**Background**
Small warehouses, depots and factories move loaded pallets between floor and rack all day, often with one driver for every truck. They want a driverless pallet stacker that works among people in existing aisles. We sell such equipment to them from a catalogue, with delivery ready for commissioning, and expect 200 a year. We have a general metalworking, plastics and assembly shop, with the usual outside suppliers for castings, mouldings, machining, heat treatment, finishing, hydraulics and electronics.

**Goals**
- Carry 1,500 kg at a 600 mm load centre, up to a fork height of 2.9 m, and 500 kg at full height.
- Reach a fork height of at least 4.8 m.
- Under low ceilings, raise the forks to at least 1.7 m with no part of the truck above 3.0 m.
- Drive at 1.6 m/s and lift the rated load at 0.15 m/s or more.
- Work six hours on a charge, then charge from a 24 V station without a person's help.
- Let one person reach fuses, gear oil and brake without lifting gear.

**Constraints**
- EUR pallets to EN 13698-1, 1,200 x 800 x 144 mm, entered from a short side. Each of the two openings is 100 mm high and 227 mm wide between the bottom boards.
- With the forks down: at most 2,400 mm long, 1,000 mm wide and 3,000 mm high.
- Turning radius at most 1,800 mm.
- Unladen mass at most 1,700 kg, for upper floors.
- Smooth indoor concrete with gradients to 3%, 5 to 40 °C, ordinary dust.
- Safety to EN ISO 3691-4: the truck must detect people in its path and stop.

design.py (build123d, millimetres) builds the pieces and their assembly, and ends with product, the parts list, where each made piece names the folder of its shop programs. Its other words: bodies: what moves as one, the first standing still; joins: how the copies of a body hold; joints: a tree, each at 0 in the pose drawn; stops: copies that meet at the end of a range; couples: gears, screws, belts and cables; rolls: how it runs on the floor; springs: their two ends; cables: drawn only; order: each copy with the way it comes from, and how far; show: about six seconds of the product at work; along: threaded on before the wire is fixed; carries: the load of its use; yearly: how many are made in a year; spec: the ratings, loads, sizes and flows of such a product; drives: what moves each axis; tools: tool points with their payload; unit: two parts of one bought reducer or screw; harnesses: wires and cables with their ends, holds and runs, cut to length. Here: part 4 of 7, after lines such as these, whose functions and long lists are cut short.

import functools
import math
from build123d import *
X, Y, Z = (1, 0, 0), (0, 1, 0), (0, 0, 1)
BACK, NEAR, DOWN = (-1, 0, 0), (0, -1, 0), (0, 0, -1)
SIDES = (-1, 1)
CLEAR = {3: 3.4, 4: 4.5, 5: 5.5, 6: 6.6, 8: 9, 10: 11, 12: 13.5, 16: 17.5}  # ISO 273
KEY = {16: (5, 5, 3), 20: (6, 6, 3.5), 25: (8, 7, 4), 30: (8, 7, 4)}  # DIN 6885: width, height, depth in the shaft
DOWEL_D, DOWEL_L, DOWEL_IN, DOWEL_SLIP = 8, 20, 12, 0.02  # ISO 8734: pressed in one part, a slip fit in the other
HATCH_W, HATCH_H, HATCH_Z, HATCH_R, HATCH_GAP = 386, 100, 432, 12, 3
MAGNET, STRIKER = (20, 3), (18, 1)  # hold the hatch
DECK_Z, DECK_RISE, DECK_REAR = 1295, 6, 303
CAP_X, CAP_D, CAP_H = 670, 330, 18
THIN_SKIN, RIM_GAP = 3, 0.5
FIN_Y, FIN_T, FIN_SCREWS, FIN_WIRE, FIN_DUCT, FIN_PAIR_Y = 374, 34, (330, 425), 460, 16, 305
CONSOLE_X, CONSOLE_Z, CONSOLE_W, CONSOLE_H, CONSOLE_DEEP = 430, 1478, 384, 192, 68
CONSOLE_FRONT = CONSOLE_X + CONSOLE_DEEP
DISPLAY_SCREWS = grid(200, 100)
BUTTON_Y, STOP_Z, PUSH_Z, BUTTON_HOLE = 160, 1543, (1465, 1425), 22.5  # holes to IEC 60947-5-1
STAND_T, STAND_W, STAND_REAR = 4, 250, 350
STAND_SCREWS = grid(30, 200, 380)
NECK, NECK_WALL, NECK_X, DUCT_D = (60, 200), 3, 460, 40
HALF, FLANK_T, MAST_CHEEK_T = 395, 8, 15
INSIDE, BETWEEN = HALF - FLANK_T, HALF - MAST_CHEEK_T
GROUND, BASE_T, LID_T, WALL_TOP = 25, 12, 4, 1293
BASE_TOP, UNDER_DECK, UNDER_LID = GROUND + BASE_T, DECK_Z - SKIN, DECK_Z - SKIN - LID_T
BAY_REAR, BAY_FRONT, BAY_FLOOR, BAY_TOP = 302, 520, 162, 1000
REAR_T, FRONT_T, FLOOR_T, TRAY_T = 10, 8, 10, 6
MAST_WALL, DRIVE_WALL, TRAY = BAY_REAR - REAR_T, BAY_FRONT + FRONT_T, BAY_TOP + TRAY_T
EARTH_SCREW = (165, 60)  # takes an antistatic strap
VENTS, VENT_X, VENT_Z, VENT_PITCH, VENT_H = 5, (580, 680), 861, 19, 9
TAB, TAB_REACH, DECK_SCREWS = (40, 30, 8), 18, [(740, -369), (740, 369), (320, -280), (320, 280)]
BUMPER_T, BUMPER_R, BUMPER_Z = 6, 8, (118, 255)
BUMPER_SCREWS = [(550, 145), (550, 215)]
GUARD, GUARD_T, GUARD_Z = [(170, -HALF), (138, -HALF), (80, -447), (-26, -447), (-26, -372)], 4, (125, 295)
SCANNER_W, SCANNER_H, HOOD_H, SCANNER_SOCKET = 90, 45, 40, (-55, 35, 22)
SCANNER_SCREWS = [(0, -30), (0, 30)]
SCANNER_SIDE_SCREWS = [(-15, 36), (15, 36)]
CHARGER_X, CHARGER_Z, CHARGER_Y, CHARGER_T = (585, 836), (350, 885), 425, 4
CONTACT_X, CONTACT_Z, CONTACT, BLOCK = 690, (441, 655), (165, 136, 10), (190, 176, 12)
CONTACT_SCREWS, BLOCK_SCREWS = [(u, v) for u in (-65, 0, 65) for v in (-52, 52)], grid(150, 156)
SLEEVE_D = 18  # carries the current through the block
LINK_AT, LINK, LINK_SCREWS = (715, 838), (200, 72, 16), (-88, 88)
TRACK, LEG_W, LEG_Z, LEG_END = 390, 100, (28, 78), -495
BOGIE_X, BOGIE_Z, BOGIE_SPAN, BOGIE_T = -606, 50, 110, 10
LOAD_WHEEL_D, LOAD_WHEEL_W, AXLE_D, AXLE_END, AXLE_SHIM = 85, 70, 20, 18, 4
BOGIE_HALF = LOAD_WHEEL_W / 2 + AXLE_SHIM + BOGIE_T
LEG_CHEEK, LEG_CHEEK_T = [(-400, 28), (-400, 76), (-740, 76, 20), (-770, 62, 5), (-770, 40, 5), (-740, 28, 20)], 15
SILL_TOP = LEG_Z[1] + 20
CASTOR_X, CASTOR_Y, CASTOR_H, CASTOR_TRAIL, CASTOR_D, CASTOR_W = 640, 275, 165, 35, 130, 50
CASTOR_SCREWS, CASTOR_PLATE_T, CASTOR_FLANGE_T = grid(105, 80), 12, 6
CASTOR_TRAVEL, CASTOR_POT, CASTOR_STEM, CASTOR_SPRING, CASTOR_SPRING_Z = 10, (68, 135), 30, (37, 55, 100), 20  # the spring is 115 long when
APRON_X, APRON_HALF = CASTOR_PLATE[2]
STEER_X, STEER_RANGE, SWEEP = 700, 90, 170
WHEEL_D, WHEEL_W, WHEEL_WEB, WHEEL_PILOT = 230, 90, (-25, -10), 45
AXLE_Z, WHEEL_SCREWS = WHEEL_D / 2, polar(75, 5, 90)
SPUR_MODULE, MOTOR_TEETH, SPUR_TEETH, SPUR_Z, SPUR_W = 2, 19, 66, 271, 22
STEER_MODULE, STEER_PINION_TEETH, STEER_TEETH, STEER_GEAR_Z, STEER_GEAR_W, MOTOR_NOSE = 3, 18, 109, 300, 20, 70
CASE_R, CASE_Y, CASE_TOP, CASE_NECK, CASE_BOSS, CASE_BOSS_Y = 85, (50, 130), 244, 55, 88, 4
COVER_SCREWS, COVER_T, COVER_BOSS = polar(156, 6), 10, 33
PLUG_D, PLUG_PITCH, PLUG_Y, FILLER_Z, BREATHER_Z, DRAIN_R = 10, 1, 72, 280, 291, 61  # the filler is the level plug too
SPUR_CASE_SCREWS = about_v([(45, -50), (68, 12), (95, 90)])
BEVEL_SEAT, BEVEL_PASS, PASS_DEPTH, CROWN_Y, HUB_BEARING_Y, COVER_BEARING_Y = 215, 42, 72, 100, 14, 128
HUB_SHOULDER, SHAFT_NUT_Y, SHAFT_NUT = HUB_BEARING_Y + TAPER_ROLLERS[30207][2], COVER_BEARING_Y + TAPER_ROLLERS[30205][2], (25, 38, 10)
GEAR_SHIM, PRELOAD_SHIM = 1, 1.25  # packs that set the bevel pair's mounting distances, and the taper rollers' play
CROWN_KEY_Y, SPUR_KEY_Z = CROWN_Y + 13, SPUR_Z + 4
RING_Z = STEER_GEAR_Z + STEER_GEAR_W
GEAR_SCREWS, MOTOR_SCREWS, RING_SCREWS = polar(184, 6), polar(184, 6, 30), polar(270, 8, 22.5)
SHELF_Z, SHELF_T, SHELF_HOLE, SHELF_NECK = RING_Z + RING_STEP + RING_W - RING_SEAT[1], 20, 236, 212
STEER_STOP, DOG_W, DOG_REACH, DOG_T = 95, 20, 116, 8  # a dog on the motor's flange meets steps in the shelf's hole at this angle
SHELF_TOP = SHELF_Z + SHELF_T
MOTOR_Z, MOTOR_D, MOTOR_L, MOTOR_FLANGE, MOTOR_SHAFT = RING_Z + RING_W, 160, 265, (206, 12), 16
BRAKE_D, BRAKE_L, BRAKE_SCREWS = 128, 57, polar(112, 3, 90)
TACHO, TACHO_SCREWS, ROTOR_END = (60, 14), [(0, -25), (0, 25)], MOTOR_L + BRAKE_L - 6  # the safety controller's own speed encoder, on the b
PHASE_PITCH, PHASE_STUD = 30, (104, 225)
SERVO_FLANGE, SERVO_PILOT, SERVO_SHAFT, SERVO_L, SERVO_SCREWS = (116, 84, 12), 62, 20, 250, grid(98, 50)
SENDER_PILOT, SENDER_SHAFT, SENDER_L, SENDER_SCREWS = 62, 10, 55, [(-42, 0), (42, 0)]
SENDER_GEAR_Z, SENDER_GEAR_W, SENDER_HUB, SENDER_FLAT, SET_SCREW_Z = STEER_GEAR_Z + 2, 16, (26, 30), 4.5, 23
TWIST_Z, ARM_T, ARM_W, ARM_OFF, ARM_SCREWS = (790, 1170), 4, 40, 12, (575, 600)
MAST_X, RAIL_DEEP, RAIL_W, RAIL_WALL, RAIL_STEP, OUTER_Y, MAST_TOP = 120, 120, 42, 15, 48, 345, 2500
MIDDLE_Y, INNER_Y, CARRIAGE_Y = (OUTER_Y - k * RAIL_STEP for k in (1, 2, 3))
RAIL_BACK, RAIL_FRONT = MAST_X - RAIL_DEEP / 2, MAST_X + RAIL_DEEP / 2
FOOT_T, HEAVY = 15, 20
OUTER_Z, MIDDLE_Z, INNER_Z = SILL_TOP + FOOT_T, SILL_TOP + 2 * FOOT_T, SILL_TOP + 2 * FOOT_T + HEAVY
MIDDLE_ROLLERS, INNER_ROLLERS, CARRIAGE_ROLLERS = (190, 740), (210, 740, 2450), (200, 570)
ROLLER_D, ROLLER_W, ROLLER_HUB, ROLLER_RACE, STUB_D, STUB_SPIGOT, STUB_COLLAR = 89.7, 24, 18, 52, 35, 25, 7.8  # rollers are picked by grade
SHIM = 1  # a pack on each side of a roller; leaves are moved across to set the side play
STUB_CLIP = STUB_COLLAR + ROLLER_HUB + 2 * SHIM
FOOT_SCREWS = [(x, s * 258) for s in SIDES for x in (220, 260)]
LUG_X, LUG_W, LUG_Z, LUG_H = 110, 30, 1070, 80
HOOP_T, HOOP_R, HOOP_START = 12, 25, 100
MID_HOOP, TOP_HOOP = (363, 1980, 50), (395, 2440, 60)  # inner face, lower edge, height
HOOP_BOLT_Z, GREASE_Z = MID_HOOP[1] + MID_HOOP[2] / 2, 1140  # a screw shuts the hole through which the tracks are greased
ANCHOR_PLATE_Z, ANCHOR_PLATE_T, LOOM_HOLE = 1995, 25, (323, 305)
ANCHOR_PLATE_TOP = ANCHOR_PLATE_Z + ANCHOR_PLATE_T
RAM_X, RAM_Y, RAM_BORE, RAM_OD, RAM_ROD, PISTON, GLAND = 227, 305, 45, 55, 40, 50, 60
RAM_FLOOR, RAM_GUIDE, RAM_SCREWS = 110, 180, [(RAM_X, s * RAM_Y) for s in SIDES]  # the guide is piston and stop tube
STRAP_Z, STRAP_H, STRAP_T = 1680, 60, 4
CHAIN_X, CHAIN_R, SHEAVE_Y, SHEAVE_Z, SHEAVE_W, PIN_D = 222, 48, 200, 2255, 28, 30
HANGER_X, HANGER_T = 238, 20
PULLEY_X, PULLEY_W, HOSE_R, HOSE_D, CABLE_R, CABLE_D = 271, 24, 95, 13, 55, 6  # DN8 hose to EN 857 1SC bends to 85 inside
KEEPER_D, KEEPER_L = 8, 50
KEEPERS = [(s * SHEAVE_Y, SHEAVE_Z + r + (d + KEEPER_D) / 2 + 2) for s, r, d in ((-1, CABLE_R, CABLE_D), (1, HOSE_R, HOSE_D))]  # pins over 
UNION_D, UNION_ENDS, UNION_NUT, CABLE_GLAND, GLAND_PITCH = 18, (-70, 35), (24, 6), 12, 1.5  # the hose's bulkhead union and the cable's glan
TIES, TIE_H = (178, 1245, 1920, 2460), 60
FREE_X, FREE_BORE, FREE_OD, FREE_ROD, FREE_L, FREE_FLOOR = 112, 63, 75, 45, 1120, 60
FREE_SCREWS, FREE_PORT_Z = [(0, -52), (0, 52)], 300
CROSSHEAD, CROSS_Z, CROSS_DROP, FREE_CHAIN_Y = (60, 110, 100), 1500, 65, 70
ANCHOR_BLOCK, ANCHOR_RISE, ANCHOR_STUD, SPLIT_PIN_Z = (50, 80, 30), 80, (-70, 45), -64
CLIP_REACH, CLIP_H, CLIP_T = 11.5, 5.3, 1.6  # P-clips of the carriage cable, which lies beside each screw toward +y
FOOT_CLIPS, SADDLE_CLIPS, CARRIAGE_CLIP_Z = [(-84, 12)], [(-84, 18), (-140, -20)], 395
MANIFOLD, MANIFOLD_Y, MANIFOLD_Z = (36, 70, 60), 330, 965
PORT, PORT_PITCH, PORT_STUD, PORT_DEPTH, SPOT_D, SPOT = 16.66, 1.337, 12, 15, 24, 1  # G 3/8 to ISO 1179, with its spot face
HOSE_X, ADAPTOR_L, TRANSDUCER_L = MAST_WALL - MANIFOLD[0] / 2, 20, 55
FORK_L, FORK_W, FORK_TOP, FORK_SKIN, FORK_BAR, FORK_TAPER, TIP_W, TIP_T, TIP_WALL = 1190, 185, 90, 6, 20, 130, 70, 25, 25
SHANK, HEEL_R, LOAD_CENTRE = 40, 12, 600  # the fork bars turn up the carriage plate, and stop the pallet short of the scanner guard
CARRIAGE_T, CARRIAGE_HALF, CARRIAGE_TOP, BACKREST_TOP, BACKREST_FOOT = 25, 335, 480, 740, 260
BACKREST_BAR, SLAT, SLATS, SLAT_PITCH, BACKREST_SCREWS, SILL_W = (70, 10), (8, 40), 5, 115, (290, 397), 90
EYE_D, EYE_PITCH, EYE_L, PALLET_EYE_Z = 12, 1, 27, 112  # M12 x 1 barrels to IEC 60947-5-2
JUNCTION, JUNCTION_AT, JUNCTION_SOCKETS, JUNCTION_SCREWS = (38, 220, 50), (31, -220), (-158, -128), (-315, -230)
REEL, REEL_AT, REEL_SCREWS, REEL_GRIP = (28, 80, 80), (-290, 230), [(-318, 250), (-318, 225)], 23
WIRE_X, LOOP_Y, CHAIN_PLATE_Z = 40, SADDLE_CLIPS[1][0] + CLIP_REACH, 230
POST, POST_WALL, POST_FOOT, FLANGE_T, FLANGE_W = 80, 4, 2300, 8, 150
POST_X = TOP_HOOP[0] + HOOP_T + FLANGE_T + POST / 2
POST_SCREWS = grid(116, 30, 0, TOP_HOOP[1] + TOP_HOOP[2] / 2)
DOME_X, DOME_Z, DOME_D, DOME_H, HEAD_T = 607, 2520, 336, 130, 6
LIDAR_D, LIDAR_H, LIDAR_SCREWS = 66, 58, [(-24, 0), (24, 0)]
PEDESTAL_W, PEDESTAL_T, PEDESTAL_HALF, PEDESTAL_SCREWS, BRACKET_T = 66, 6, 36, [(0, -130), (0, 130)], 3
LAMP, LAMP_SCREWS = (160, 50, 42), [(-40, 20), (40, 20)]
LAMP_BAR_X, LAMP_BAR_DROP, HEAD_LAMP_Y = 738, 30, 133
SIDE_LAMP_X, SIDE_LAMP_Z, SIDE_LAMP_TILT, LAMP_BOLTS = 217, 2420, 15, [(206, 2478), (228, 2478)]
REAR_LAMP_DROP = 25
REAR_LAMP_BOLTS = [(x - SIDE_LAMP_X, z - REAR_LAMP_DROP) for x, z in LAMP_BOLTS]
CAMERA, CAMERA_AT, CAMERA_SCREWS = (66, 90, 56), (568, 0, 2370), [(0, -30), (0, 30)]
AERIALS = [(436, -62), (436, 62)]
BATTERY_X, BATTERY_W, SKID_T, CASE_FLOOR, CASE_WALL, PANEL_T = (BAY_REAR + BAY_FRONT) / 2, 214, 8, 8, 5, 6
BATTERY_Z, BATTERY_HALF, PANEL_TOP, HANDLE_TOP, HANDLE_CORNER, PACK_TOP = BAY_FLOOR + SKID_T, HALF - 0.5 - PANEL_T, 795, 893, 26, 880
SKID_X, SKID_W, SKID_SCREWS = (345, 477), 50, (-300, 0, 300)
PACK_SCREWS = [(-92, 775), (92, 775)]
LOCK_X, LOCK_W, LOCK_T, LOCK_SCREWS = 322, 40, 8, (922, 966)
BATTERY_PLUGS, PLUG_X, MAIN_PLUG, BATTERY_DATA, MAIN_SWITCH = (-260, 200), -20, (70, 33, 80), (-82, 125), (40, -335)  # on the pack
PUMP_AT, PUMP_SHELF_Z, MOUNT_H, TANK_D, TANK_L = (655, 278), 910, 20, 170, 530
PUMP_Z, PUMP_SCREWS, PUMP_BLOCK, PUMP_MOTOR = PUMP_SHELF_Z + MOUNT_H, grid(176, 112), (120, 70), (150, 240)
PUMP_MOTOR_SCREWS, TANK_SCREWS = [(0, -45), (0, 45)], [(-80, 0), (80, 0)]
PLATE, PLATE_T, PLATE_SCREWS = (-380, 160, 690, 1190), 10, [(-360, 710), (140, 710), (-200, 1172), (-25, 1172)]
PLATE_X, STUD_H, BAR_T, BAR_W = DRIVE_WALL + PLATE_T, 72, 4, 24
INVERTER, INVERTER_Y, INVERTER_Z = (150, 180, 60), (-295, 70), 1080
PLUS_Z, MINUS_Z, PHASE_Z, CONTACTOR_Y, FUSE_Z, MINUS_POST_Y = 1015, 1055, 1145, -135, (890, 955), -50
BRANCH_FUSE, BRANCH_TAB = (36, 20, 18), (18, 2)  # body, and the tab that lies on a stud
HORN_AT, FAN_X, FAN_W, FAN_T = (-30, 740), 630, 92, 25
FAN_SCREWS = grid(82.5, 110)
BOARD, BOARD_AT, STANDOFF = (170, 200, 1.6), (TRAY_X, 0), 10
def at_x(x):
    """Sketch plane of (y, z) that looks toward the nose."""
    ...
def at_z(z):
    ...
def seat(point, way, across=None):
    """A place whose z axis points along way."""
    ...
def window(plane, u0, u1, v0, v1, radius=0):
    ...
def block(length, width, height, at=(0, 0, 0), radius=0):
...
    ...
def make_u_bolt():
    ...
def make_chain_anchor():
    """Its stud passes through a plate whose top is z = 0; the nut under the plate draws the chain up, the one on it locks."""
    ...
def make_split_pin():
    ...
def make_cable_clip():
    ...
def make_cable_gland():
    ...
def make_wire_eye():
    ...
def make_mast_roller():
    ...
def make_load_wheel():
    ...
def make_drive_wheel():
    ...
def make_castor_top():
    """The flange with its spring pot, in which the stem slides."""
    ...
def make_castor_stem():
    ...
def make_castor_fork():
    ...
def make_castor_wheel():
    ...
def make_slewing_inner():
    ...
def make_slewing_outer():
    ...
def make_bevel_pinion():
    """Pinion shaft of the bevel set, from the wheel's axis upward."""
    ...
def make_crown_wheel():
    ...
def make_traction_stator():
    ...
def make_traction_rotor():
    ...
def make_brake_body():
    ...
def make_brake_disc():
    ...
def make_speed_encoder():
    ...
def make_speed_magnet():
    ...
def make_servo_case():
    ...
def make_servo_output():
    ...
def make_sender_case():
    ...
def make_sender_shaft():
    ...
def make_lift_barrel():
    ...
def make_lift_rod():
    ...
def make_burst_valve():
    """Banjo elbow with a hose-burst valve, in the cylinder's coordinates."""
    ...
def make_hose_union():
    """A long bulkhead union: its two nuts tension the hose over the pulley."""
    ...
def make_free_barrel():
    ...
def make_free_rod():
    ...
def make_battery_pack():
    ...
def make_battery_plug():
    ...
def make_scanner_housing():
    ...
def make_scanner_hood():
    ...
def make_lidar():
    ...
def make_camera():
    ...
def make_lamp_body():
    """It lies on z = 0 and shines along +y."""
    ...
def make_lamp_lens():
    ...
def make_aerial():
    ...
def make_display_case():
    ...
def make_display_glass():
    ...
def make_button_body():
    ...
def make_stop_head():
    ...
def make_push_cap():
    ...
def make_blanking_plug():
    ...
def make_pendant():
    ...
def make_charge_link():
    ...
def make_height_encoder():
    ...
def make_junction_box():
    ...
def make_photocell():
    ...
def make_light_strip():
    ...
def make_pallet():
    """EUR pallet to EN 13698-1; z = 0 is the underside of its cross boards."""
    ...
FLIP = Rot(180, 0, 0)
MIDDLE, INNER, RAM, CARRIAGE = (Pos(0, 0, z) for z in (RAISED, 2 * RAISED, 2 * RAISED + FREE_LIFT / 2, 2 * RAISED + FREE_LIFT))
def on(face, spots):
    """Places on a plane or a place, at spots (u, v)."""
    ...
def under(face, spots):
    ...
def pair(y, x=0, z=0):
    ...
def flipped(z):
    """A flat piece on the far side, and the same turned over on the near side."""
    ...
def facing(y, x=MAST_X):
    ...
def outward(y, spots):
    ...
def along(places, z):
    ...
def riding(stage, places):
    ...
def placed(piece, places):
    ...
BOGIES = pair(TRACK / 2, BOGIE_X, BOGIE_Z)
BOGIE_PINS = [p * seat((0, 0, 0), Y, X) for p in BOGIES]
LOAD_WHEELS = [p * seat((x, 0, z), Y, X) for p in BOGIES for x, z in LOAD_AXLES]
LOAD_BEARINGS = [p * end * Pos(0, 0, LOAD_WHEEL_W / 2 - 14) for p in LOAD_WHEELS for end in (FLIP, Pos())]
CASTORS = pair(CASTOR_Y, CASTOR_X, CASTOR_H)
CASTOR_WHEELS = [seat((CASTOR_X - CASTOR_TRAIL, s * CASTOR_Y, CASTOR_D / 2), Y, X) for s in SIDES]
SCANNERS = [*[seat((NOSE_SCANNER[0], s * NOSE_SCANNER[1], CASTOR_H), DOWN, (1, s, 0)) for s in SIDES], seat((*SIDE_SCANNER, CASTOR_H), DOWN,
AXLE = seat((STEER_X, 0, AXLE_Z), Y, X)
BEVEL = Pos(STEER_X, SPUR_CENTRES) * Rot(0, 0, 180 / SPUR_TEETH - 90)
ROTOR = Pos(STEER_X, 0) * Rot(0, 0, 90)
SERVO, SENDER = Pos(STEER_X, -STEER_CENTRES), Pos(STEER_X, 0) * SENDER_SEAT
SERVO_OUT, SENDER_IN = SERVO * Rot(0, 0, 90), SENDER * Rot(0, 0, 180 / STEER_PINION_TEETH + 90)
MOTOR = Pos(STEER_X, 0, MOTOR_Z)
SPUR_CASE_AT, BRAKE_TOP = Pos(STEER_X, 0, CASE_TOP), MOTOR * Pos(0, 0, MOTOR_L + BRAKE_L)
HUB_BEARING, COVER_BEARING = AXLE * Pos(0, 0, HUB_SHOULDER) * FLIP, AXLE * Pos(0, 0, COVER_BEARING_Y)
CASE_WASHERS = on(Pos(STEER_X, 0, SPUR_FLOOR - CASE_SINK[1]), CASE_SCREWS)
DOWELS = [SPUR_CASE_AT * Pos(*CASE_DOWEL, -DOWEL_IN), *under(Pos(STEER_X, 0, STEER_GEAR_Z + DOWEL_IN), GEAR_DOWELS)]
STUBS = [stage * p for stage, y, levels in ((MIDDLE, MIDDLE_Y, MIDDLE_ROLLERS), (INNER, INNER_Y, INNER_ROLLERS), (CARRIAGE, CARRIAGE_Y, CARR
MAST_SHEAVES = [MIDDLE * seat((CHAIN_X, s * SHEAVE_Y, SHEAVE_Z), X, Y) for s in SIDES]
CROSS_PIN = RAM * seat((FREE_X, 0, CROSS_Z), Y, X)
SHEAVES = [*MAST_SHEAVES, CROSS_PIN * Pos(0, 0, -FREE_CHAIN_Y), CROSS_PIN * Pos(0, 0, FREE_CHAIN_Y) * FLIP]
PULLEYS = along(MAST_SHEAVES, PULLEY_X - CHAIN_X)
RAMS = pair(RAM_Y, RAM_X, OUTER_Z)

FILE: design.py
*ADAPTORS, TRANSDUCER = [Pos(HOSE_X, s * MANIFOLD_Y, MANIFOLD_Z) * Location(face.offset(-SPOT)) for face, order in zip(PORTS, (SIDES, SIDES, SIDES[::-1])) for s in order]
HOSE_UNION, GLAND_AT = Pos(PULLEY_X, SHEAVE_Y + HOSE_R, ANCHOR_PLATE_TOP), Pos(PULLEY_X, -SHEAVE_Y - CABLE_R, ANCHOR_PLATE_TOP)
FREE_RAM = Pos(FREE_X, 0, INNER_Z)
MAST_ANCHORS = [*pair(SHEAVE_Y + CHAIN_R, CHAIN_X, ANCHOR_PLATE_TOP), *riding(INNER, pair(SHEAVE_Y - CHAIN_R, CHAIN_X, TIES[0] + ANCHOR_BLOCK[2] / 2))]
ANCHORS = [*[p * Rot(0, 0, 90) for p in MAST_ANCHORS],  # each pin lies along its sheave's axis
           *riding(INNER, pair(FREE_CHAIN_Y, FREE_X + CHAIN_R, TIES[1] + HEAVY)), *riding(CARRIAGE, pair(FREE_CHAIN_Y, FREE_X - CHAIN_R, CHAIN_PLATE_Z + HEAVY))]
DRAW_NUTS = [p * Pos(0, 0, -(ANCHOR_PLATE_T, ANCHOR_BLOCK[2], HEAVY, HEAVY)[k // 2]) * FLIP for k, p in enumerate(ANCHORS)]
TIE_FACE = INNER * Location(at_x(RAIL_FRONT + HEAVY))
CLIPS = [TIE_FACE * Pos(CHAIN_R - SHEAVE_Y, TIES[0], ANCHOR_BLOCK[0]), *on(TIE_FACE * Pos(0, TIES[0]), FOOT_CLIPS), *on(TIE_FACE * Pos(0, TIES[1]), SADDLE_CLIPS), *riding(CARRIAGE, on(at_x(CARRIAGE_T), [CARRIAGE_CLIP]))]
PHOTOCELLS = [CARRIAGE * seat((x + 4 - EYE_L, y, z), X, Y) for x, y, z in [*[(TIP_WALL - FORK_L, s * TRACK / 2, FORK_UNDER - TIP_T / 2) for s in SIDES], (CARRIAGE_T, 0, PALLET_EYE_Z)]]  # lenses lie 2 mm deep
JUNCTION_BOX = CARRIAGE * Pos(*JUNCTION_AT, CARRIAGE_TOP + BACKREST_BAR[1])

LAMP_BRACKETS = [*facing(-OUTER_Y - HOOP_T - BRACKET_T, SIDE_LAMP_X)[::-1], Pos(TOP_HOOP[0] - BRACKET_T, 0, -REAR_LAMP_DROP) * Rot(0, 0, 90)]
HOOP_LAMPS = [p * SIDE_LAMP_AT * Pos(0, LAMP_DOWN) for p in LAMP_BRACKETS]
LAMPS = [*HOOP_LAMPS[:2], *[LAMP_BAR_AT * Pos(-s * HEAD_LAMP_Y, LAMP_DOWN, -BRACKET_T) * Rot(0, 180, 0) for s in SIDES], HOOP_LAMPS[2]]
DOME, LIDAR = Pos(DOME_X, 0, DOME_Z), Pos(DOME_X, 0, DOME_Z + DOME_H)
SCREEN_AT = Location(at_x(CONSOLE_FRONT)) * Pos(0, CONSOLE_Z)
BUTTON_SEATS = on(at_x(CONSOLE_FRONT), BUTTONS)
CONTACTS = [seat((CONTACT_X, CHARGER_Y, z), Y, X) for z in CONTACT_Z]
CHARGE_LINK = seat((LINK_AT[0], CHARGER_Y, LINK_AT[1]), Y, X)
MAIN_PLUG_AT = seat((BATTERY_X + PLUG_X, BATTERY_PLUGS[0], PACK_TOP + 22), Y, X)
PUMP, PANEL, FAN = Pos(*PUMP_AT, PUMP_Z), Location(at_x(PLATE_X)), seat((FAN_X, -INSIDE, VENT_Z), Y, X)
PHASES = [(k * PHASE_PITCH, PHASE_Z - INVERTER_Z) for k in (-1, 0, 1)]
BAR_STUDS = [*[(y, z) for y in INVERTER_Y for z in (PLUS_Z, MINUS_Z)], (CONTACTOR_Y, PLUS_Z), (CONTACTOR_Y, FUSE_Z[1]), *POSTS]
FUSED_STUDS = {(INVERTER_Y[0], PLUS_Z): -90, (CONTACTOR_Y, FUSE_Z[1]): 180}  # steering behind the contactor, auxiliaries ahead of it; the way each fuse points
BRANCH_FUSES = [PANEL * Pos(*spot, STUD_H + BAR_T) * Rot(0, 0, turn) for spot, turn in FUSED_STUDS.items()]
BAR_NUTS = [PANEL * Pos(*spot, STUD_H + BAR_T + BRANCH_TAB[1] * (spot in FUSED_STUDS)) for spot in BAR_STUDS]
HATCH_STRAPS = [behind_crown(s * HATCH_W / 3, HATCH_Z) for s in SIDES]
DECK_TABS = [Pos(x, y, UNDER_LID if x < BAY_FRONT else UNDER_DECK) * Rot(0, 0, turn) for (x, y), turn in zip([*DECK_SCREWS, (DECK_SCREWS[2][0], 0)], (180, 0, 90, 90, 90))]

CAP, BUTTON, SUNK = "ISO4762", "ISO7380", "ISO10642"
SCREW_NAMES = {CAP: "Cap screw M", BUTTON: "Button screw M", SUNK: "Sunk screw M", "TAPPING": "Tapping screw "}

FIXINGS = {  # threads in metal are set with medium threadlocker, the terminals' excepted
    "castors": ((BUTTON, 10, 16), [q for p in along(CASTORS, -CASTOR_FLANGE_T) for q in under(p, CASTOR_SCREWS)]),
    "nose scanners": ((CAP, 5, 20), [q for p in along(SCANNERS[:2], -CASTOR_PLATE_T) for q in under(p, SCANNER_SCREWS)]),
    "side scanner": ((CAP, 5, 12), under(SCANNERS[2] * Pos(0, 0, -GUARD_T), SCANNER_SCREWS)),
    "case cover": ((BUTTON, 6, 20), on(AXLE * Pos(0, 0, CASE_Y[1] + COVER_T), COVER_SCREWS)),
    "gear case": ((CAP, 10, 35), along(CASE_WASHERS, 2)),
    "steering gear": ((CAP, 10, 30), under(Pos(STEER_X, 0, STEER_GEAR_Z + 11), GEAR_SCREWS)),
    "motor": ((CAP, 10, 30), on(MOTOR * Pos(0, 0, MOTOR_FLANGE[1]), MOTOR_SCREWS[1:-1])),
    "dog": ((CAP, 10, 40), on(MOTOR * Pos(0, 0, MOTOR_FLANGE[1] + DOG_T), DOG_SCREWS)),
    "spur case": ((CAP, 10, 70), under(SPUR_CASE_AT, SPUR_CASE_SCREWS)),
    "wheel": ((CAP, 10, 25), under(AXLE * Pos(0, 0, WHEEL_WEB[0]), WHEEL_SCREWS)),
    "brake": ((CAP, 6, 70), on(BRAKE_TOP, BRAKE_SCREWS)),
    "speed encoder": ((CAP, 4, 20), on(BRAKE_TOP * Pos(0, 0, TACHO[1]), TACHO_SCREWS)),
    "motor arm": ((CAP, 6, 12), under(at_x(STEER_X - MOTOR_D / 2 - 4 - ARM_T), [(0, z) for z in ARM_SCREWS])),
    "slewing ring": ((CAP, 10, 40), on(Pos(STEER_X, 0, SHELF_TOP), RING_SCREWS)),
    "servo": ((CAP, 8, 25), on(SERVO * Pos(0, 0, SHELF_TOP + SERVO_FLANGE[2]), SERVO_SCREWS)),
    "sender": ((CAP, 5, 12), on(SENDER * Pos(0, 0, SHELF_TOP + 4), SENDER_SCREWS)),
    "boom": ((CAP, 6, 12), on(at_x(DRIVE_WALL + ARM_T), BOOM_SCREWS)),
    "pump": ((CAP, 8, 20), on(PUMP * Pos(0, 0, 10), PUMP_SCREWS)),
    "pump motor": ((CAP, 8, 80), under(PUMP, PUMP_MOTOR_SCREWS)),
    "tank": ((CAP, 5, 20), on(PUMP * Pos(0, 0, 10), TANK_SCREWS)),
    "manifolds": ((CAP, 6, 20), on(at_x(BAY_REAR), MANIFOLD_SCREWS)),
    "panel units": ((CAP, 5, 12), on(PANEL * Pos(0, 0, 4), PANEL_SCREWS)),
    "panel": ((CAP, 8, 18), on(PANEL, PLATE_SCREWS)),
    "fan": ((CAP, 4, 10), on(FAN * Pos(0, 0, 3), FAN_SCREWS)),
    "tray units": ((CAP, 5, 10), on(at_z(TRAY + 4), TRAY_SCREWS)),
    "board": ((CAP, 3, 6), on(at_z(TRAY + STANDOFF + BOARD[2]), BOARD_POSTS)),
    "mast foot": ((CAP, 16, 35), on(at_z(OUTER_Z), FOOT_SCREWS)),
    "mast lugs": ((CAP, 16, 35), on(at_x(BAY_REAR), [(s * (OUTER_Y + LUG_W / 2), LUG_Z) for s in SIDES])),
    "straps": ((BUTTON, 8, 16), outward(OUTER_Y + STRAP_T, [(MAST_X, z) for z in STRAP_SCREWS])),
    "middle hoop": ((CAP, 12, 25), outward(OUTER_Y + HOOP_T, [(MAST_X, HOOP_BOLT_Z)])),
    "grease holes": ((BUTTON, 8, 12), outward(OUTER_Y, [(MAST_X, GREASE_Z)])),
    "earth": ((BUTTON, 8, 12), outward(HALF, [EARTH_SCREW])),
    "carriage stops": ((CAP, 12, 40), riding(INNER * Pos(0, 0, TIES[3]), under(at_x(RAIL_FRONT - HEAVY), STOP_BOLTS))),
    "clips": ((CAP, 5, 10), along(CLIPS, CLIP_T)),
    "reel": ((CAP, 5, 30), under(at_x(RAIL_BACK - REEL_GRIP), REEL_SCREWS)),
    "barrels": ((CAP, 12, 30), under(at_z(SILL_TOP), RAM_SCREWS)),
    "rods": ((CAP, 12, 40), riding(MIDDLE, pair(RAM_Y, RAM_X, MAST_TOP))),
    "anchor blocks": ((CAP, 12, 40), riding(INNER * Pos(0, 0, TIES[0]), under(at_x(RAIL_FRONT), BLOCK_BOLTS))),
    "free cylinder": ((CAP, 10, 30), on(INNER * FREE_RAM * Pos(0, 0, FOOT_T), FREE_SCREWS)),
    "backrest": ((BUTTON, 10, 25), riding(CARRIAGE, outward(CARRIAGE_HALF + BACKREST_BAR[1], [(CARRIAGE_T / 2, z) for z in BACKREST_SCREWS]))),
    "junction": ((CAP, 5, 60), on(JUNCTION_BOX * Pos(0, 0, JUNCTION[2]), [(3, y - JUNCTION_AT[1]) for y in JUNCTION_SCREWS])),
    "post": ((CAP, 10, 18), on(at_x(POST_X - POST / 2), POST_SCREWS)),
    "head scanner": ((BUTTON, 5, 10), riding(HEAD_SCANNER_AT, outward(SCANNER_W / 2 + BRACKET_T, SCANNER_SIDE_SCREWS))),
    "camera": ((CAP, 5, 12), on(Pos(CAMERA_AT) * Pos(0, 0, LID_T), CAMERA_SCREWS)),
    "camera saddle": ((BUTTON, 6, 12), [Pos(POST_X, 0) * p for face, spots in POST_FACES for p in on(face.offset(BRACKET_T), spots)]),
    "lidar": ((CAP, 4, 16), under(LIDAR * Pos(0, 0, -THIN_SKIN - PEDESTAL_T), LIDAR_SCREWS)),
    "pedestal": ((BUTTON, 6, 12), under(DOME * Pos(0, 0, -HEAD_T), PEDESTAL_SCREWS)),
    "lamps": ((BUTTON, 6, 12), [q for p in along(LAMPS, -BRACKET_T) for q in under(p, LAMP_SCREWS)]),
    "lamp brackets": ((BUTTON, 8, 12), outward(OUTER_Y + HOOP_T + BRACKET_T, LAMP_BOLTS)),
    "rear lamp": ((BUTTON, 8, 12), under(at_x(TOP_HOOP[0] - BRACKET_T), REAR_LAMP_BOLTS)),
    "contacts": ((SUNK, 4, 20), [q for p in along(CONTACTS, BLOCK[2] + CONTACT[2]) for q in on(p, CONTACT_SCREWS)]),
    "terminals": ((CAP, 8, 22), [p * FLIP for p in CONTACTS]),
    "contact blocks": ((BUTTON, 4, 16), [q for p in along(CONTACTS, BLOCK[2]) for q in on(p, BLOCK_SCREWS)]),
    "charge link": ((BUTTON, 4, 20), on(CHARGE_LINK * Pos(0, 0, LINK[2]), [(u, 0) for u in LINK_SCREWS])),
    "skids": ((SUNK, 6, 16), on(at_z(BATTERY_Z), [(x, y) for x in SKID_X for y in SKID_SCREWS])),
    "pack": ((BUTTON, 6, 12), riding(Pos(BATTERY_X, 0), outward(BATTERY_HALF + PANEL_T, PACK_SCREWS))),
    "locks": ((BUTTON, 8, 16), outward(HALF + LOCK_T, [(LOCK_X, z) for z in LOCK_SCREWS])),
    "bumper": ((BUTTON, 8, 16), outward(HALF + BUMPER_T, BUMPER_SCREWS)),
    "console": ((BUTTON, 5, 10), under(SCREEN_AT * Pos(0, 0, -CONSOLE_DEEP - STAND_T), DISPLAY_SCREWS)),
    "stand": ((BUTTON, 6, 16), on(at_z(DECK_Z + DECK_RISE + STAND_T), STAND_SCREWS)),
    "fins": (("TAPPING", 4.2, 19), under(at_z(UNDER_LID), [(x, s * FIN_Y) for s in SIDES for x in FIN_SCREWS])),
    "deck front": ((BUTTON, 6, 12), on(at_z(DECK_Z), DECK_SCREWS[:2])),
    "deck rear": ((BUTTON, 6, 16), on(at_z(DECK_Z), DECK_SCREWS[2:])),
    "nose": ((BUTTON, 6, 12), along([NOSE_LOCK], BRACKET_T)),
}


def screws(*size):
    return [place * make_screw(*size) for kind, places in FIXINGS.values() if kind == size for place in places]


def screw_name(standard, d, length):
    return f"{SCREW_NAMES[standard]}{d}x{length}"


def fixing(joint):
    """The names of the screws of one joint."""
    size, places = FIXINGS[joint]
    before = sum(len(FIXINGS[j][1]) for j in list(FIXINGS)[: list(FIXINGS).index(joint)] if FIXINGS[j][0] == size)
    return [f"{screw_name(*size)}-{before + k + 1}" for k in range(len(places))]


TIE_MOUNT = (19, 19, 5)
TIE_MOUNTS = {  # the copy that it is bonded to, the spot, the way off that face, the way of the bundle, the bundle's diameter
    "charge high": ("Controller plate-1", (PLATE_X, 70, 770), X, DOWN, 20),
    "charge low": ("Front bulkhead-1", (DRIVE_WALL, 260, 600), X, Y, 20),
    "aux tie": ("Controller plate-1", (PLATE_X, -260, 925), X, Y, 11),
    "aux flank": ("Near flank-1", (645, -INSIDE, 1100), Y, Z, 6),
    "bay tie": ("Front bulkhead-1", (BAY_FRONT, -85, 1140), BACK, Z, 22),
    "panel top": ("Controller plate-1", (PLATE_X, -172, 1130), X, DOWN, 22),
    "panel middle": ("Controller plate-1", (PLATE_X, -197, 940), X, DOWN, 16),
    "panel low": ("Controller plate-1", (PLATE_X, -120, 705), X, Y, 12),
    "low corner": ("Front bulkhead-1", (DRIVE_WALL, 120, 520), X, Y, 11),
    "link tie": ("Front bulkhead-1", (DRIVE_WALL, 178, 740), X, Z, 6),
    "pump tie": ("Controller plate-1", (PLATE_X, -60, 1110), X, Y, 9),
    "far shelf": ("Drive shelf-1", (845, 90, SHELF_TOP), Z, NEAR, 6),
    "near shelf": ("Drive shelf-1", (835, -130, SHELF_TOP), Z, NEAR, 6),
    "flank low": ("Near flank-1", (700, -INSIDE, 600), Y, Z, 10),
    "flank high": ("Near flank-1", (700, -INSIDE, 1120), Y, Z, 10),
    "cheek low": ("Mast cheek-1", (190, -BETWEEN, 330), Y, Z, 10),
    "cheek high": ("Mast cheek-1", (190, -BETWEEN, 860), Y, Z, 10),
    "bay near": ("Near flank-1", (390, -INSIDE, 1200), Y, X, 10),
    "bay far": ("Far flank-1", (360, INSIDE, 1195), NEAR, BACK, 17),
    "strap tie": ("Cylinder strap-2", (RAM_X + RAM_OD / 2 + STRAP_T, 322, STRAP_Z), X, Z, 17),
    "far hoop": ("Top hoop-1", (TOP_HOOP[0] + HOOP_T, 230, 2470), X, NEAR, 17),
    "post tie": ("Camera saddle-1", (POST_X + POST / 2 + BRACKET_T, 0, 2410), X, NEAR, 8),
    "near hoop": ("Top hoop-1", (TOP_HOOP[0] + HOOP_T, -260, 2470), X, NEAR, 5),
    "head tie": ("Head plate-1", (520, 85, HEAD_UNDER), DOWN, X, 11),
    "bay rear": ("Rear bulkhead-1", (BAY_REAR, -255, 1090), X, Z, 6),
    "wall top": ("Rear bulkhead-1", (MAST_WALL, -255, 1275), BACK, Z, 6),
    "near heel": ("Carriage plate-1", (CARRIAGE_T, -CONDUIT_AT[0], 115 + CARRIAGE.position.Z), X, DOWN, 3.2),
    "far heel": ("Carriage plate-1", (CARRIAGE_T, CONDUIT_AT[0], 115 + CARRIAGE.position.Z), X, DOWN, 3.2),
    "carriage high": ("Carriage plate-1", (CARRIAGE_T, JUNCTION_SOCKETS[1], 290 + CARRIAGE.position.Z), X, DOWN, 7),
    "carriage low": ("Carriage plate-1", (CARRIAGE_T, -60, 170 + CARRIAGE.position.Z), X, Y, 6),
    "near fin tie": ("Bay lid-1", (FIN_WIRE, -240, UNDER_LID), DOWN, NEAR, 4),
    "far fin tie": ("Bay lid-1", (FIN_WIRE, 240, UNDER_LID), DOWN, Y, 4),
    "console tie": ("Console stand-1", (CONSOLE_X, 0, 1418), X, Z, 10),
}


def make_tie_mount():
    with BuildPart() as mount:
        block(*TIE_MOUNT[:2], 1.5, radius=2)
        block(10, 10, TIE_MOUNT[2])
        extrude(window(Plane.XZ, -3, 3, 1.5, 3.5), amount=5, both=True, mode=Mode.SUBTRACT)
    return mount.part


if __name__ == "__main__":
    assembly = Compound(children=[
        Pos(0, 0, GROUND) * make_base_plate(),  # Base plate-1
        Pos() * make_flank(-1),  # Near flank-1
        Pos() * make_flank(1),  # Far flank-1
        *placed(make_mast_cheek(), pair(HALF - MAST_CHEEK_T / 2)),  # Mast cheek
        Pos(MAST_WALL, 0) * make_rear_bulkhead(),  # Rear bulkhead-1
        Pos(BAY_FRONT, 0) * make_front_bulkhead(),  # Front bulkhead-1
        Pos(0, 0, BAY_FLOOR - FLOOR_T) * make_battery_floor(),  # Battery floor-1
        *placed(make_leg_gusset(), [p * q for p in pair(TRACK / 2) for q in pair((LEG_W + LEG_CHEEK_T) / 2)]),  # Leg gusset
        Pos(0, 0, BAY_TOP) * make_electronics_tray(),  # Electronics tray-1
        Pos(STEER_X, 0, SHELF_Z) * make_drive_shelf(),  # Drive shelf-1
        *placed(make_castor_plate(), flipped(CASTOR_H + CASTOR_PLATE_T / 2)),  # Castor plate
        Pos(APRON_X, 0) * make_apron(),  # Apron-1
        Pos(0, 0, CASTOR_H) * make_bumper_stay(),  # Bumper stay-1
        Pos(*PUMP_AT, PUMP_SHELF_Z) * make_pump_shelf(),  # Pump shelf-1
        *placed(make_deck_tab(), [*DECK_TABS, NOSE_LOCK]),  # Deck tab
        Pos(0, 0, LEG_Z[1]) * make_mast_sill(),  # Mast sill-1
        *placed(make_leg(), pair(TRACK / 2)),  # Leg
        *placed(make_leg_cheek(), [p * q for p in pair(TRACK / 2) for q in pair(LEG_HALF - LEG_CHEEK_T / 2)]),  # Leg cheek
        *placed(make_toe(), pair(TRACK / 2)),  # Toe
        *placed(make_lock_lug(), pair(HALF - FLANK_T / 2)),  # Lock lug
        *placed(make_lock_plate(), pair(HALF + LOCK_T / 2)),  # Lock plate
        Pos() * make_scanner_guard(),  # Scanner guard-1
        Pos(0, 0, CASTOR_H) * make_guard_shelf(),  # Guard shelf-1
        Pos() * make_charger_box(),  # Charger box-1
        *placed(make_charger_end(), [Pos(0, 0, CHARGER_Z[0]), Pos(0, 0, CHARGER_Z[1] - CHARGER_T)]),  # Charger end
        *placed(make_contact_block(), CONTACTS),  # Contact block
        *placed(make_contact_plate(), along(CONTACTS, BLOCK[2])),  # Contact plate
        *placed(make_ring(8.4, SLEEVE_D, BLOCK[2]), CONTACTS),  # Contact sleeve
        CHARGE_LINK * make_charge_link(),  # Charge link-1
        Pos() * make_bumper(),  # Bumper-1
        *placed(make_bumper_lid(), flipped(BUMPER_Z[1] - LID_T / 2)),  # Bumper lid
        *placed(make_scanner_housing(), SCANNERS),  # Scanner housing
        *placed(make_scanner_hood(), SCANNERS),  # Scanner hood

        Pos() * make_nose_cover(),  # Nose cover-1
        Pos() * make_hatch(),  # Hatch-1
        *placed(make_hatch_strap(), HATCH_STRAPS),  # Hatch strap
        *placed(make_ring(0, *STRIKER), HATCH_STRAPS),  # Hatch striker
        *placed(make_ring(0, *MAGNET), along(HATCH_STRAPS, STRIKER[1])),  # Hatch magnet
        Pos() * make_nose_bracket(),  # Nose bracket-1
        HANGER * make_cover_hanger(-1),  # Near hanger-1
        HANGER * make_cover_hanger(1),  # Far hanger-1
        *placed(make_hook_pin(), [p * FLIP for p in outward(INSIDE, HOOK_PINS)]),  # Hook pin
        Pos() * make_cheek(-1),  # Near cheek-1
        Pos() * make_cheek(1),  # Far cheek-1
        Pos() * make_deck(),  # Deck-1
        Pos(CAP_X, 0, DECK_Z + DECK_RISE) * make_deck_cap(),  # Deck cap-1
        *placed(make_fin(), pair(FIN_Y)),  # Fin
        *placed(make_light_guide(), pair(FIN_Y)),  # Light guide
        *placed(make_light_strip(), pair(FIN_Y)),  # Light strip
        Pos(0, 0, UNDER_DECK) * make_console_backing(),  # Console backing-1
        Pos(0, 0, UNDER_LID) * make_bay_lid(),  # Bay lid-1
        Pos() * make_console_stand(),  # Console stand-1
        Pos(NECK_X, 0, DECK_Z + DECK_RISE) * make_console_neck(),  # Console neck-1
        Pos(CONSOLE_X, 0, CONSOLE_Z) * make_console_shell(),  # Console shell-1
        SCREEN_AT * make_display_case(),  # Display-1
        SCREEN_AT * make_display_glass(),  # Display glass-1
        *placed(make_standoff(5, 8, CONSOLE_DEEP - THIN_SKIN, 10), under(SCREEN_AT * Pos(0, 0, -THIN_SKIN), DISPLAY_SCREWS)),  # Console standoff
        *placed(make_button_body(), BUTTON_SEATS[:2]),  # Stop button
        *placed(make_stop_head(), BUTTON_SEATS[:2]),  # Stop head
        *placed(make_button_body(), BUTTON_SEATS[2:4]),  # Push button
        BUTTON_SEATS[2] * make_push_cap(),  # Reset cap-1
        BUTTON_SEATS[3] * make_push_cap(),  # Start cap-1
        BUTTON_SEATS[4] * make_blanking_plug(),  # Blanking plug-1
        *placed(make_ring(22, 29, 6), along(BUTTON_SEATS, -THIN_SKIN - 6)),  # Button ring
        seat((CONSOLE_X - STAND_T, -BUTTON_Y, PUSH_Z[1]), BACK, Y) * make_pendant(),  # Pendant-1

        *placed(make_bogie_plate(), [p * q for p in BOGIES for q in pair(BOGIE_HALF - BOGIE_T / 2)]),  # Bogie plate
        *placed(make_bogie_pin(), BOGIE_PINS),  # Bogie pin
        *placed(make_load_axle(), LOAD_WHEELS),  # Load axle
        *placed(make_load_wheel(), LOAD_WHEELS),  # Load wheel
        *placed(make_inner_ring(20, 47, 14), LOAD_BEARINGS),  # Load bearing inner
        *placed(make_outer_ring(20, 47, 14), LOAD_BEARINGS),  # Load bearing outer
        *placed(make_ring(20.2, 28, AXLE_SHIM), along(LOAD_BEARINGS, 14)),  # Axle spacer
        *placed(make_castor_top(), CASTORS),  # Castor top
        *placed(make_castor_stem(), CASTORS),  # Castor stem
        *placed(make_ring(*CASTOR_SPRING), along(CASTORS, CASTOR_SPRING_Z)),  # Castor spring
        *placed(make_castor_fork(), CASTORS),  # Castor fork
        *placed(make_castor_wheel(), CASTOR_WHEELS),  # Castor wheel

        Pos(STEER_X, 0, AXLE_Z) * make_gear_case(),  # Gear case-1
        AXLE * Pos(0, 0, CASE_Y[1]) * make_case_cover(),  # Case cover-1
        AXLE * make_wheel_shaft(),  # Wheel shaft-1
        AXLE * make_drive_wheel(),  # Drive wheel-1
        AXLE * make_crown_wheel(),  # Crown wheel-1
        AXLE * Pos(0, 0, CASE_BOSS_Y + 1) * make_ring(42, 72, 8),  # Shaft seal-1
        HUB_BEARING * make_taper_cone(30207),  # Hub bearing inner-1
        HUB_BEARING * make_taper_cup(30207),  # Hub bearing outer-1
        COVER_BEARING * make_taper_cone(30205),  # Cover bearing inner-1
        COVER_BEARING * make_taper_cup(30205),  # Cover bearing outer-1
        AXLE * Pos(0, 0, CROWN_Y - GEAR_SHIM) * make_ring(30.1, 42, GEAR_SHIM),  # Crown shim-1
        COVER_BEARING * make_ring(25.1, 35, PRELOAD_SHIM),  # Preload shim-1
        AXLE * Pos(0, 0, SHAFT_NUT_Y) * make_shaft_nut(),  # Shaft nut-1
        AXLE * Pos(0, 0, CASE_Y[1] + COVER_BOSS - 6) * make_ring(0, 52, 6),  # End cap-1
        BEVEL * Pos(0, 0, AXLE_Z) * make_bevel_pinion(),  # Bevel pinion-1
        BEVEL * Pos(0, 0, BEVEL_SEAT) * make_inner_ring(25, 52, 42),  # Bevel bearing inner-1
        BEVEL * Pos(0, 0, BEVEL_SEAT) * make_outer_ring(25, 52, 42),  # Bevel bearing outer-1
        BEVEL * Pos(0, 0, SPUR_Z) * make_spur_wheel(),  # Spur wheel-1
        *placed(make_ring(42, 51.8, GEAR_SHIM), [BEVEL * Pos(0, 0, BEVEL_SEAT + z) for z in (-GEAR_SHIM, 42)]),  # Pinion shim
        SPUR_CASE_AT * make_spur_case(),  # Spur case-1
        *placed(make_ring(10.5, 20, 2), CASE_WASHERS),  # Washer M10
        *placed(make_pin(DOWEL_D + 0.01, DOWEL_L), DOWELS),  # Dowel
        *placed(make_oil_plug(), [SPUR_CASE_AT * OIL_PORTS[0], AXLE * Pos(0, DRAIN_R, CASE_Y[1] + COVER_T)]),  # Oil plug
        SPUR_CASE_AT * OIL_PORTS[1] * make_breather(),  # Breather-1
        ROTOR * Pos(0, 0, SPUR_Z) * make_pinion(SPUR_MODULE, MOTOR_TEETH, SPUR_W, MOTOR_SHAFT),  # Motor pinion-1
        ROTOR * Pos(0, 0, STEER_GEAR_Z) * make_steering_gear(),  # Steering gear-1
        Pos(STEER_X, 0, RING_Z) * make_slewing_inner(),  # Slewing inner-1
        Pos(STEER_X, 0, RING_Z) * make_slewing_outer(),  # Slewing outer-1
        MOTOR * make_traction_stator(),  # Traction stator-1
        ROTOR * Pos(0, 0, MOTOR_Z) * make_traction_rotor(),  # Traction rotor-1
        MOTOR * Pos(0, 0, MOTOR_L) * make_brake_body(),  # Brake body-1
        ROTOR * Pos(0, 0, MOTOR_Z + MOTOR_L) * make_brake_disc(),  # Brake disc-1
        BRAKE_TOP * make_speed_encoder(),  # Speed encoder-1
        MOTOR * Pos(0, 0, ROTOR_END) * make_speed_magnet(),  # Speed magnet-1
        MOTOR * Pos(0, 0, MOTOR_FLANGE[1]) * make_steering_dog(),  # Steering dog-1
        Pos(STEER_X, 0) * make_motor_arm(),  # Motor arm-1
        Pos() * make_cable_boom(),  # Cable boom-1
        SERVO * Pos(0, 0, SHELF_TOP) * make_servo_case(),  # Steering motor-1
        SERVO_OUT * Pos(0, 0, SHELF_TOP) * make_servo_output(),  # Steering output-1
        SERVO_OUT * Pos(0, 0, STEER_GEAR_Z) * make_pinion(STEER_MODULE, STEER_PINION_TEETH, STEER_GEAR_W, SERVO_SHAFT),  # Steering pinion-1
        SENDER * Pos(0, 0, SHELF_TOP) * make_sender_case(),  # Angle encoder-1
        SENDER_IN * Pos(0, 0, SHELF_TOP) * make_sender_shaft(),  # Encoder shaft-1
        SENDER_IN * Pos(0, 0, SENDER_GEAR_Z) * make_sender_pinion(),  # Encoder pinion-1
        SENDER_IN * seat((SENDER_FLAT + 8, 0, SENDER_GEAR_Z + SET_SCREW_Z), X, Y) * make_set_screw(4, 8),  # Set screw M4x8-1
        ROTOR * Pos(8 - KEY[16][2], 0, SPUR_Z + SPUR_W / 2) * make_key(16),  # Key 5-1

        *placed(make_key(20), [p * Pos(10 - KEY[20][2], 0, z) for p, z in ((SERVO_OUT, STEER_GEAR_Z + STEER_GEAR_W / 2), (ROTOR, MOTOR_Z + MOTOR_L + 19))]),  # Key 6
        *placed(make_key(25), [BEVEL * Pos(12.5 - KEY[25][2], 0, SPUR_KEY_Z), *[AXLE * Rot(0, 0, turn) * Pos(15 - KEY[30][2], 0, CROWN_KEY_Y) for turn in (0, 180)]]),  # Key 8
        ROTOR * Pos(0, 0, SPUR_Z) * FLIP * make_circlip(16),  # Circlip 16-1
        *placed(make_circlip(20), [*[p * end * Pos(0, 0, LEG_HALF) for p in BOGIE_PINS for end in (FLIP, Pos())], SERVO * Pos(0, 0, STEER_GEAR_Z) * FLIP]),  # Circlip 20
        BEVEL * Pos(0, 0, SPUR_Z + SPUR_W) * make_circlip(25),  # Circlip 25-1

        Pos(0, 0, SILL_TOP) * make_outer_foot(),  # Outer foot-1
        *placed(make_outer_rail(), facing(OUTER_Y)),  # Outer rail
        *placed(make_mast_lug(), pair(OUTER_Y + LUG_W / 2, 0, LUG_Z)),  # Mast lug
        Pos() * make_middle_hoop(),  # Middle hoop-1
        Pos() * make_top_hoop(),  # Top hoop-1
        *placed(make_anchor_plate(), flipped(ANCHOR_PLATE_Z + ANCHOR_PLATE_T / 2)),  # Anchor plate
        HOSE_UNION * make_hose_union(),  # Hose union-1
        *placed(make_nut(UNION_D, *UNION_NUT), [HOSE_UNION * Rot(0, 0, 30) * Pos(0, 0, z) for z in (0, -ANCHOR_PLATE_T - UNION_NUT[1])]),  # Union nut
        GLAND_AT * make_cable_gland(),  # Cable gland-1
        *placed(make_cylinder_strap(), flipped(STRAP_Z)),  # Cylinder strap
        *placed(make_lift_barrel(), RAMS),  # Lift barrel
        *placed(make_lift_rod(), riding(MIDDLE, RAMS)),  # Lift rod
        *placed(make_burst_valve(), RAMS),  # Burst valve
        Pos() * make_height_encoder(),  # Height encoder-1
        MIDDLE * Pos(MAST_X, 0, OUTER_Z) * make_middle_foot(),  # Middle foot-1
        *placed(make_moving_rail(MIDDLE_Z, MIDDLE_ROLLERS), riding(MIDDLE, facing(MIDDLE_Y))),  # Middle rail
        *placed(make_roller_ramp(), riding(MIDDLE, pair(MIDDLE_Y - RAIL_W / 2, RAIL_BACK, MAST_TOP))),  # Roller ramp
        MIDDLE * Pos(0, 0, MAST_TOP) * make_middle_head(),  # Middle head-1
        MIDDLE * Pos(HANGER_X, 0) * make_sheave_hanger(),  # Sheave hanger-1
        *placed(make_sheave_pin(), MAST_SHEAVES),  # Sheave pin
        *placed(make_pin(KEEPER_D + 0.04, KEEPER_L, 5), riding(MIDDLE, on(at_x(HANGER_X), KEEPERS))),  # Keeper pin
        INNER * Pos(0, 0, MIDDLE_Z) * make_inner_foot(),  # Inner foot-1
        *placed(make_moving_rail(INNER_Z, INNER_ROLLERS), riding(INNER, facing(INNER_Y))),  # Inner rail
        INNER * Pos(RAIL_FRONT, 0, TIES[0]) * make_inner_tie(BLOCK_BOLTS, CLEAR[12], FOOT_CLIPS),  # Foot tie-1
        INNER * Pos(RAIL_FRONT, 0, TIES[1]) * make_inner_tie(U_BOLT_LEGS, CLEAR[8], SADDLE_CLIPS),  # Saddle tie-1
        INNER * Pos(RAIL_FRONT, 0, TIES[2]) * make_inner_tie(),  # Inner tie-1
        INNER * Pos(RAIL_FRONT, 0, TIES[3]) * make_inner_tie(STOP_BOLTS, 12),  # Top tie-1
        *placed(make_carriage_stop(), riding(INNER, flipped(STOP_BLOCK_Z))),  # Carriage stop
        *placed(make_anchor_block(), riding(INNER, pair(SHEAVE_Y - CHAIN_R, RAIL_FRONT + HEAVY, TIES[0]))),  # Anchor block
        INNER * Pos(FREE_X, 0, TIES[1]) * make_cylinder_saddle(),  # Cylinder saddle-1
        INNER * FREE_RAM * make_free_barrel(),  # Free barrel-1
        INNER * Pos(FREE_X, 0, TIES[1] + U_BOLT_LEGS[0][1]) * make_u_bolt(),  # U bolt-1
        RAM * FREE_RAM * make_free_rod(),  # Free rod-1
        RAM * Pos(FREE_X, 0, CROSS_Z) * make_crosshead(),  # Crosshead-1
        CROSS_PIN * make_crosshead_pin(),  # Crosshead pin-1
        *placed(make_chain_sheave(), SHEAVES),  # Chain sheave
        *placed(make_inner_ring(30, 62, 20), along(SHEAVES, -10)),  # Sheave bearing inner
        *placed(make_outer_ring(30, 62, 20), along(SHEAVES, -10)),  # Sheave bearing outer
        *placed(make_ring(30.2, 38, 5), along(SHEAVES[2:], 10)),  # Sheave spacer
        PULLEYS[0] * make_pulley(CABLE_R, CABLE_D),  # Cable pulley-1
        PULLEYS[1] * make_pulley(HOSE_R, HOSE_D),  # Hose pulley-1
        *placed(make_circlip(30), [*along(MAST_SHEAVES, -11.5), *along(MAST_SHEAVES, PULLEY_X + PULLEY_W / 2 + 0.3 - CHAIN_X), *along([CROSS_PIN * FLIP, CROSS_PIN], CROSS_CLIP)]),  # Circlip 30
        *placed(make_roller_stub(), STUBS),  # Roller stub
        *placed(make_mast_roller(), along(STUBS, STUB_COLLAR + SHIM)),  # Mast roller
        *placed(make_ring(STUB_D, ROLLER_RACE - 0.1, ROLLER_HUB), along(STUBS, STUB_COLLAR + SHIM)),  # Roller ring
        *placed(make_ring(STUB_D + 0.1, 45, SHIM), [p * Pos(0, 0, z) for p in STUBS for z in (STUB_COLLAR, STUB_CLIP - SHIM)]),  # Roller shim
        *placed(make_circlip(35), along(STUBS, STUB_CLIP)),  # Circlip 35
        *placed(make_chain_anchor(), ANCHORS),  # Chain anchor
        *placed(make_nut(16, 24, 14.8), ANCHORS + DRAW_NUTS),  # Nut M16
        *placed(make_split_pin(), along(ANCHORS, SPLIT_PIN_Z)),  # Split pin
        *placed(make_cable_clip(), CLIPS),  # Cable clip

        CARRIAGE * make_carriage_plate(),  # Carriage plate-1
        *placed(make_carriage_cheek(), riding(CARRIAGE, pair(CARRIAGE_Y - HEAVY / 2))),  # Carriage cheek
        CARRIAGE * Pos(0, 0, CHAIN_PLATE_Z) * make_chain_plate(),  # Chain plate-1
        *placed(make_fork_top(), riding(CARRIAGE, pair(TRACK / 2, 0, FORK_UNDER))),  # Fork top
        *placed(make_fork_bar(), [CARRIAGE * p * q for p in pair(TRACK / 2) for q in pair((FORK_W - FORK_BAR) / 2)]),  # Fork bar
        *placed(make_fork_nose(), riding(CARRIAGE, pair(TRACK / 2, 0, FORK_UNDER - TIP_T / 2))),  # Fork nose
        *placed(make_fork_conduit(), riding(CARRIAGE, pair(CONDUIT_AT[0], 0, CONDUIT_AT[1]))),  # Fork conduit
        *placed(make_photocell(), PHOTOCELLS),  # Photocell
        *placed(make_backrest_side(), riding(CARRIAGE, pair(CARRIAGE_HALF + BACKREST_BAR[1] / 2))),  # Backrest side
        CARRIAGE * Pos(0, 0, CARRIAGE_TOP) * make_backrest_bar(lower=True),  # Backrest sill-1
        CARRIAGE * Pos(0, 0, BACKREST_TOP - BACKREST_BAR[1]) * make_backrest_bar(),  # Backrest top-1
        *placed(make_backrest_slat(), [CARRIAGE * Pos(SLAT[0] / 2 - SHANK, (k - SLATS // 2) * SLAT_PITCH, CARRIAGE_TOP + BACKREST_BAR[1]) for k in range(SLATS)]),  # Backrest slat
        JUNCTION_BOX * make_junction_box(),  # Junction box-1
        CARRIAGE * Pos(WIRE_X, REEL_AT[0], CARRIAGE_TOP) * make_wire_eye(),  # Wire eye-1
        CARRIAGE * Pos(-SHANK - HEEL_R - LOAD_CENTRE, 0, FORK_TOP) * make_pallet(),  # Pallet-1

        Pos(TOP_HOOP[0] + HOOP_T, 0) * make_post_flange(),  # Post flange-1
        Pos(POST_X, 0, POST_FOOT) * make_head_post(),  # Head post-1
        Pos(DOME_X, 0, HEAD_UNDER) * make_head_plate(),  # Head plate-1
        *placed(make_scanner_cheek(), pair((SCANNER_W + BRACKET_T) / 2)),  # Scanner cheek
        Pos() * make_lamp_bar(),  # Lamp bar-1
        Pos(POST_X, 0) * make_camera_saddle(),  # Camera saddle-1
        Pos(CAMERA_AT) * make_camera_arm(),  # Camera arm-1
        Pos(CAMERA_AT) * make_camera(),  # Camera-1
        DOME * make_lidar_pedestal(),  # Lidar pedestal-1
        DOME * make_dome(),  # Dome-1
        LIDAR * make_lidar(),  # Navigation laser-1
        *placed(make_aerial(), on(at_z(DOME_Z), AERIALS)),  # Aerial
        *placed(make_lamp_bracket(), LAMP_BRACKETS),  # Lamp bracket
        *placed(make_lamp_body(), LAMPS[:3]),  # Line projector
        *placed(make_lamp_lens(), LAMPS[:3]),  # Red lens
        *placed(make_lamp_body(), LAMPS[3:]),  # Warning lamp
        *placed(make_lamp_lens(), LAMPS[3:]),  # Blue lens

        *placed(make_battery_skid(), [Pos(x, 0, BAY_FLOOR) for x in SKID_X]),  # Battery skid
        Pos(BATTERY_X, 0, BATTERY_Z) * make_battery_bottom(),  # Battery bottom-1
        *placed(make_battery_wall(), [Pos(BATTERY_X + s * (BATTERY_W - CASE_WALL) / 2, 0) for s in SIDES]),  # Battery wall
        *placed(make_battery_panel(), [p * Location(Plane.XZ) for p in facing(BATTERY_HALF, BATTERY_X)]),  # Battery panel
        Pos(BATTERY_X, 0, BATTERY_Z + CASE_FLOOR) * make_battery_pack(),  # Battery pack-1
        MAIN_PLUG_AT * make_battery_plug(),  # Battery plug-1
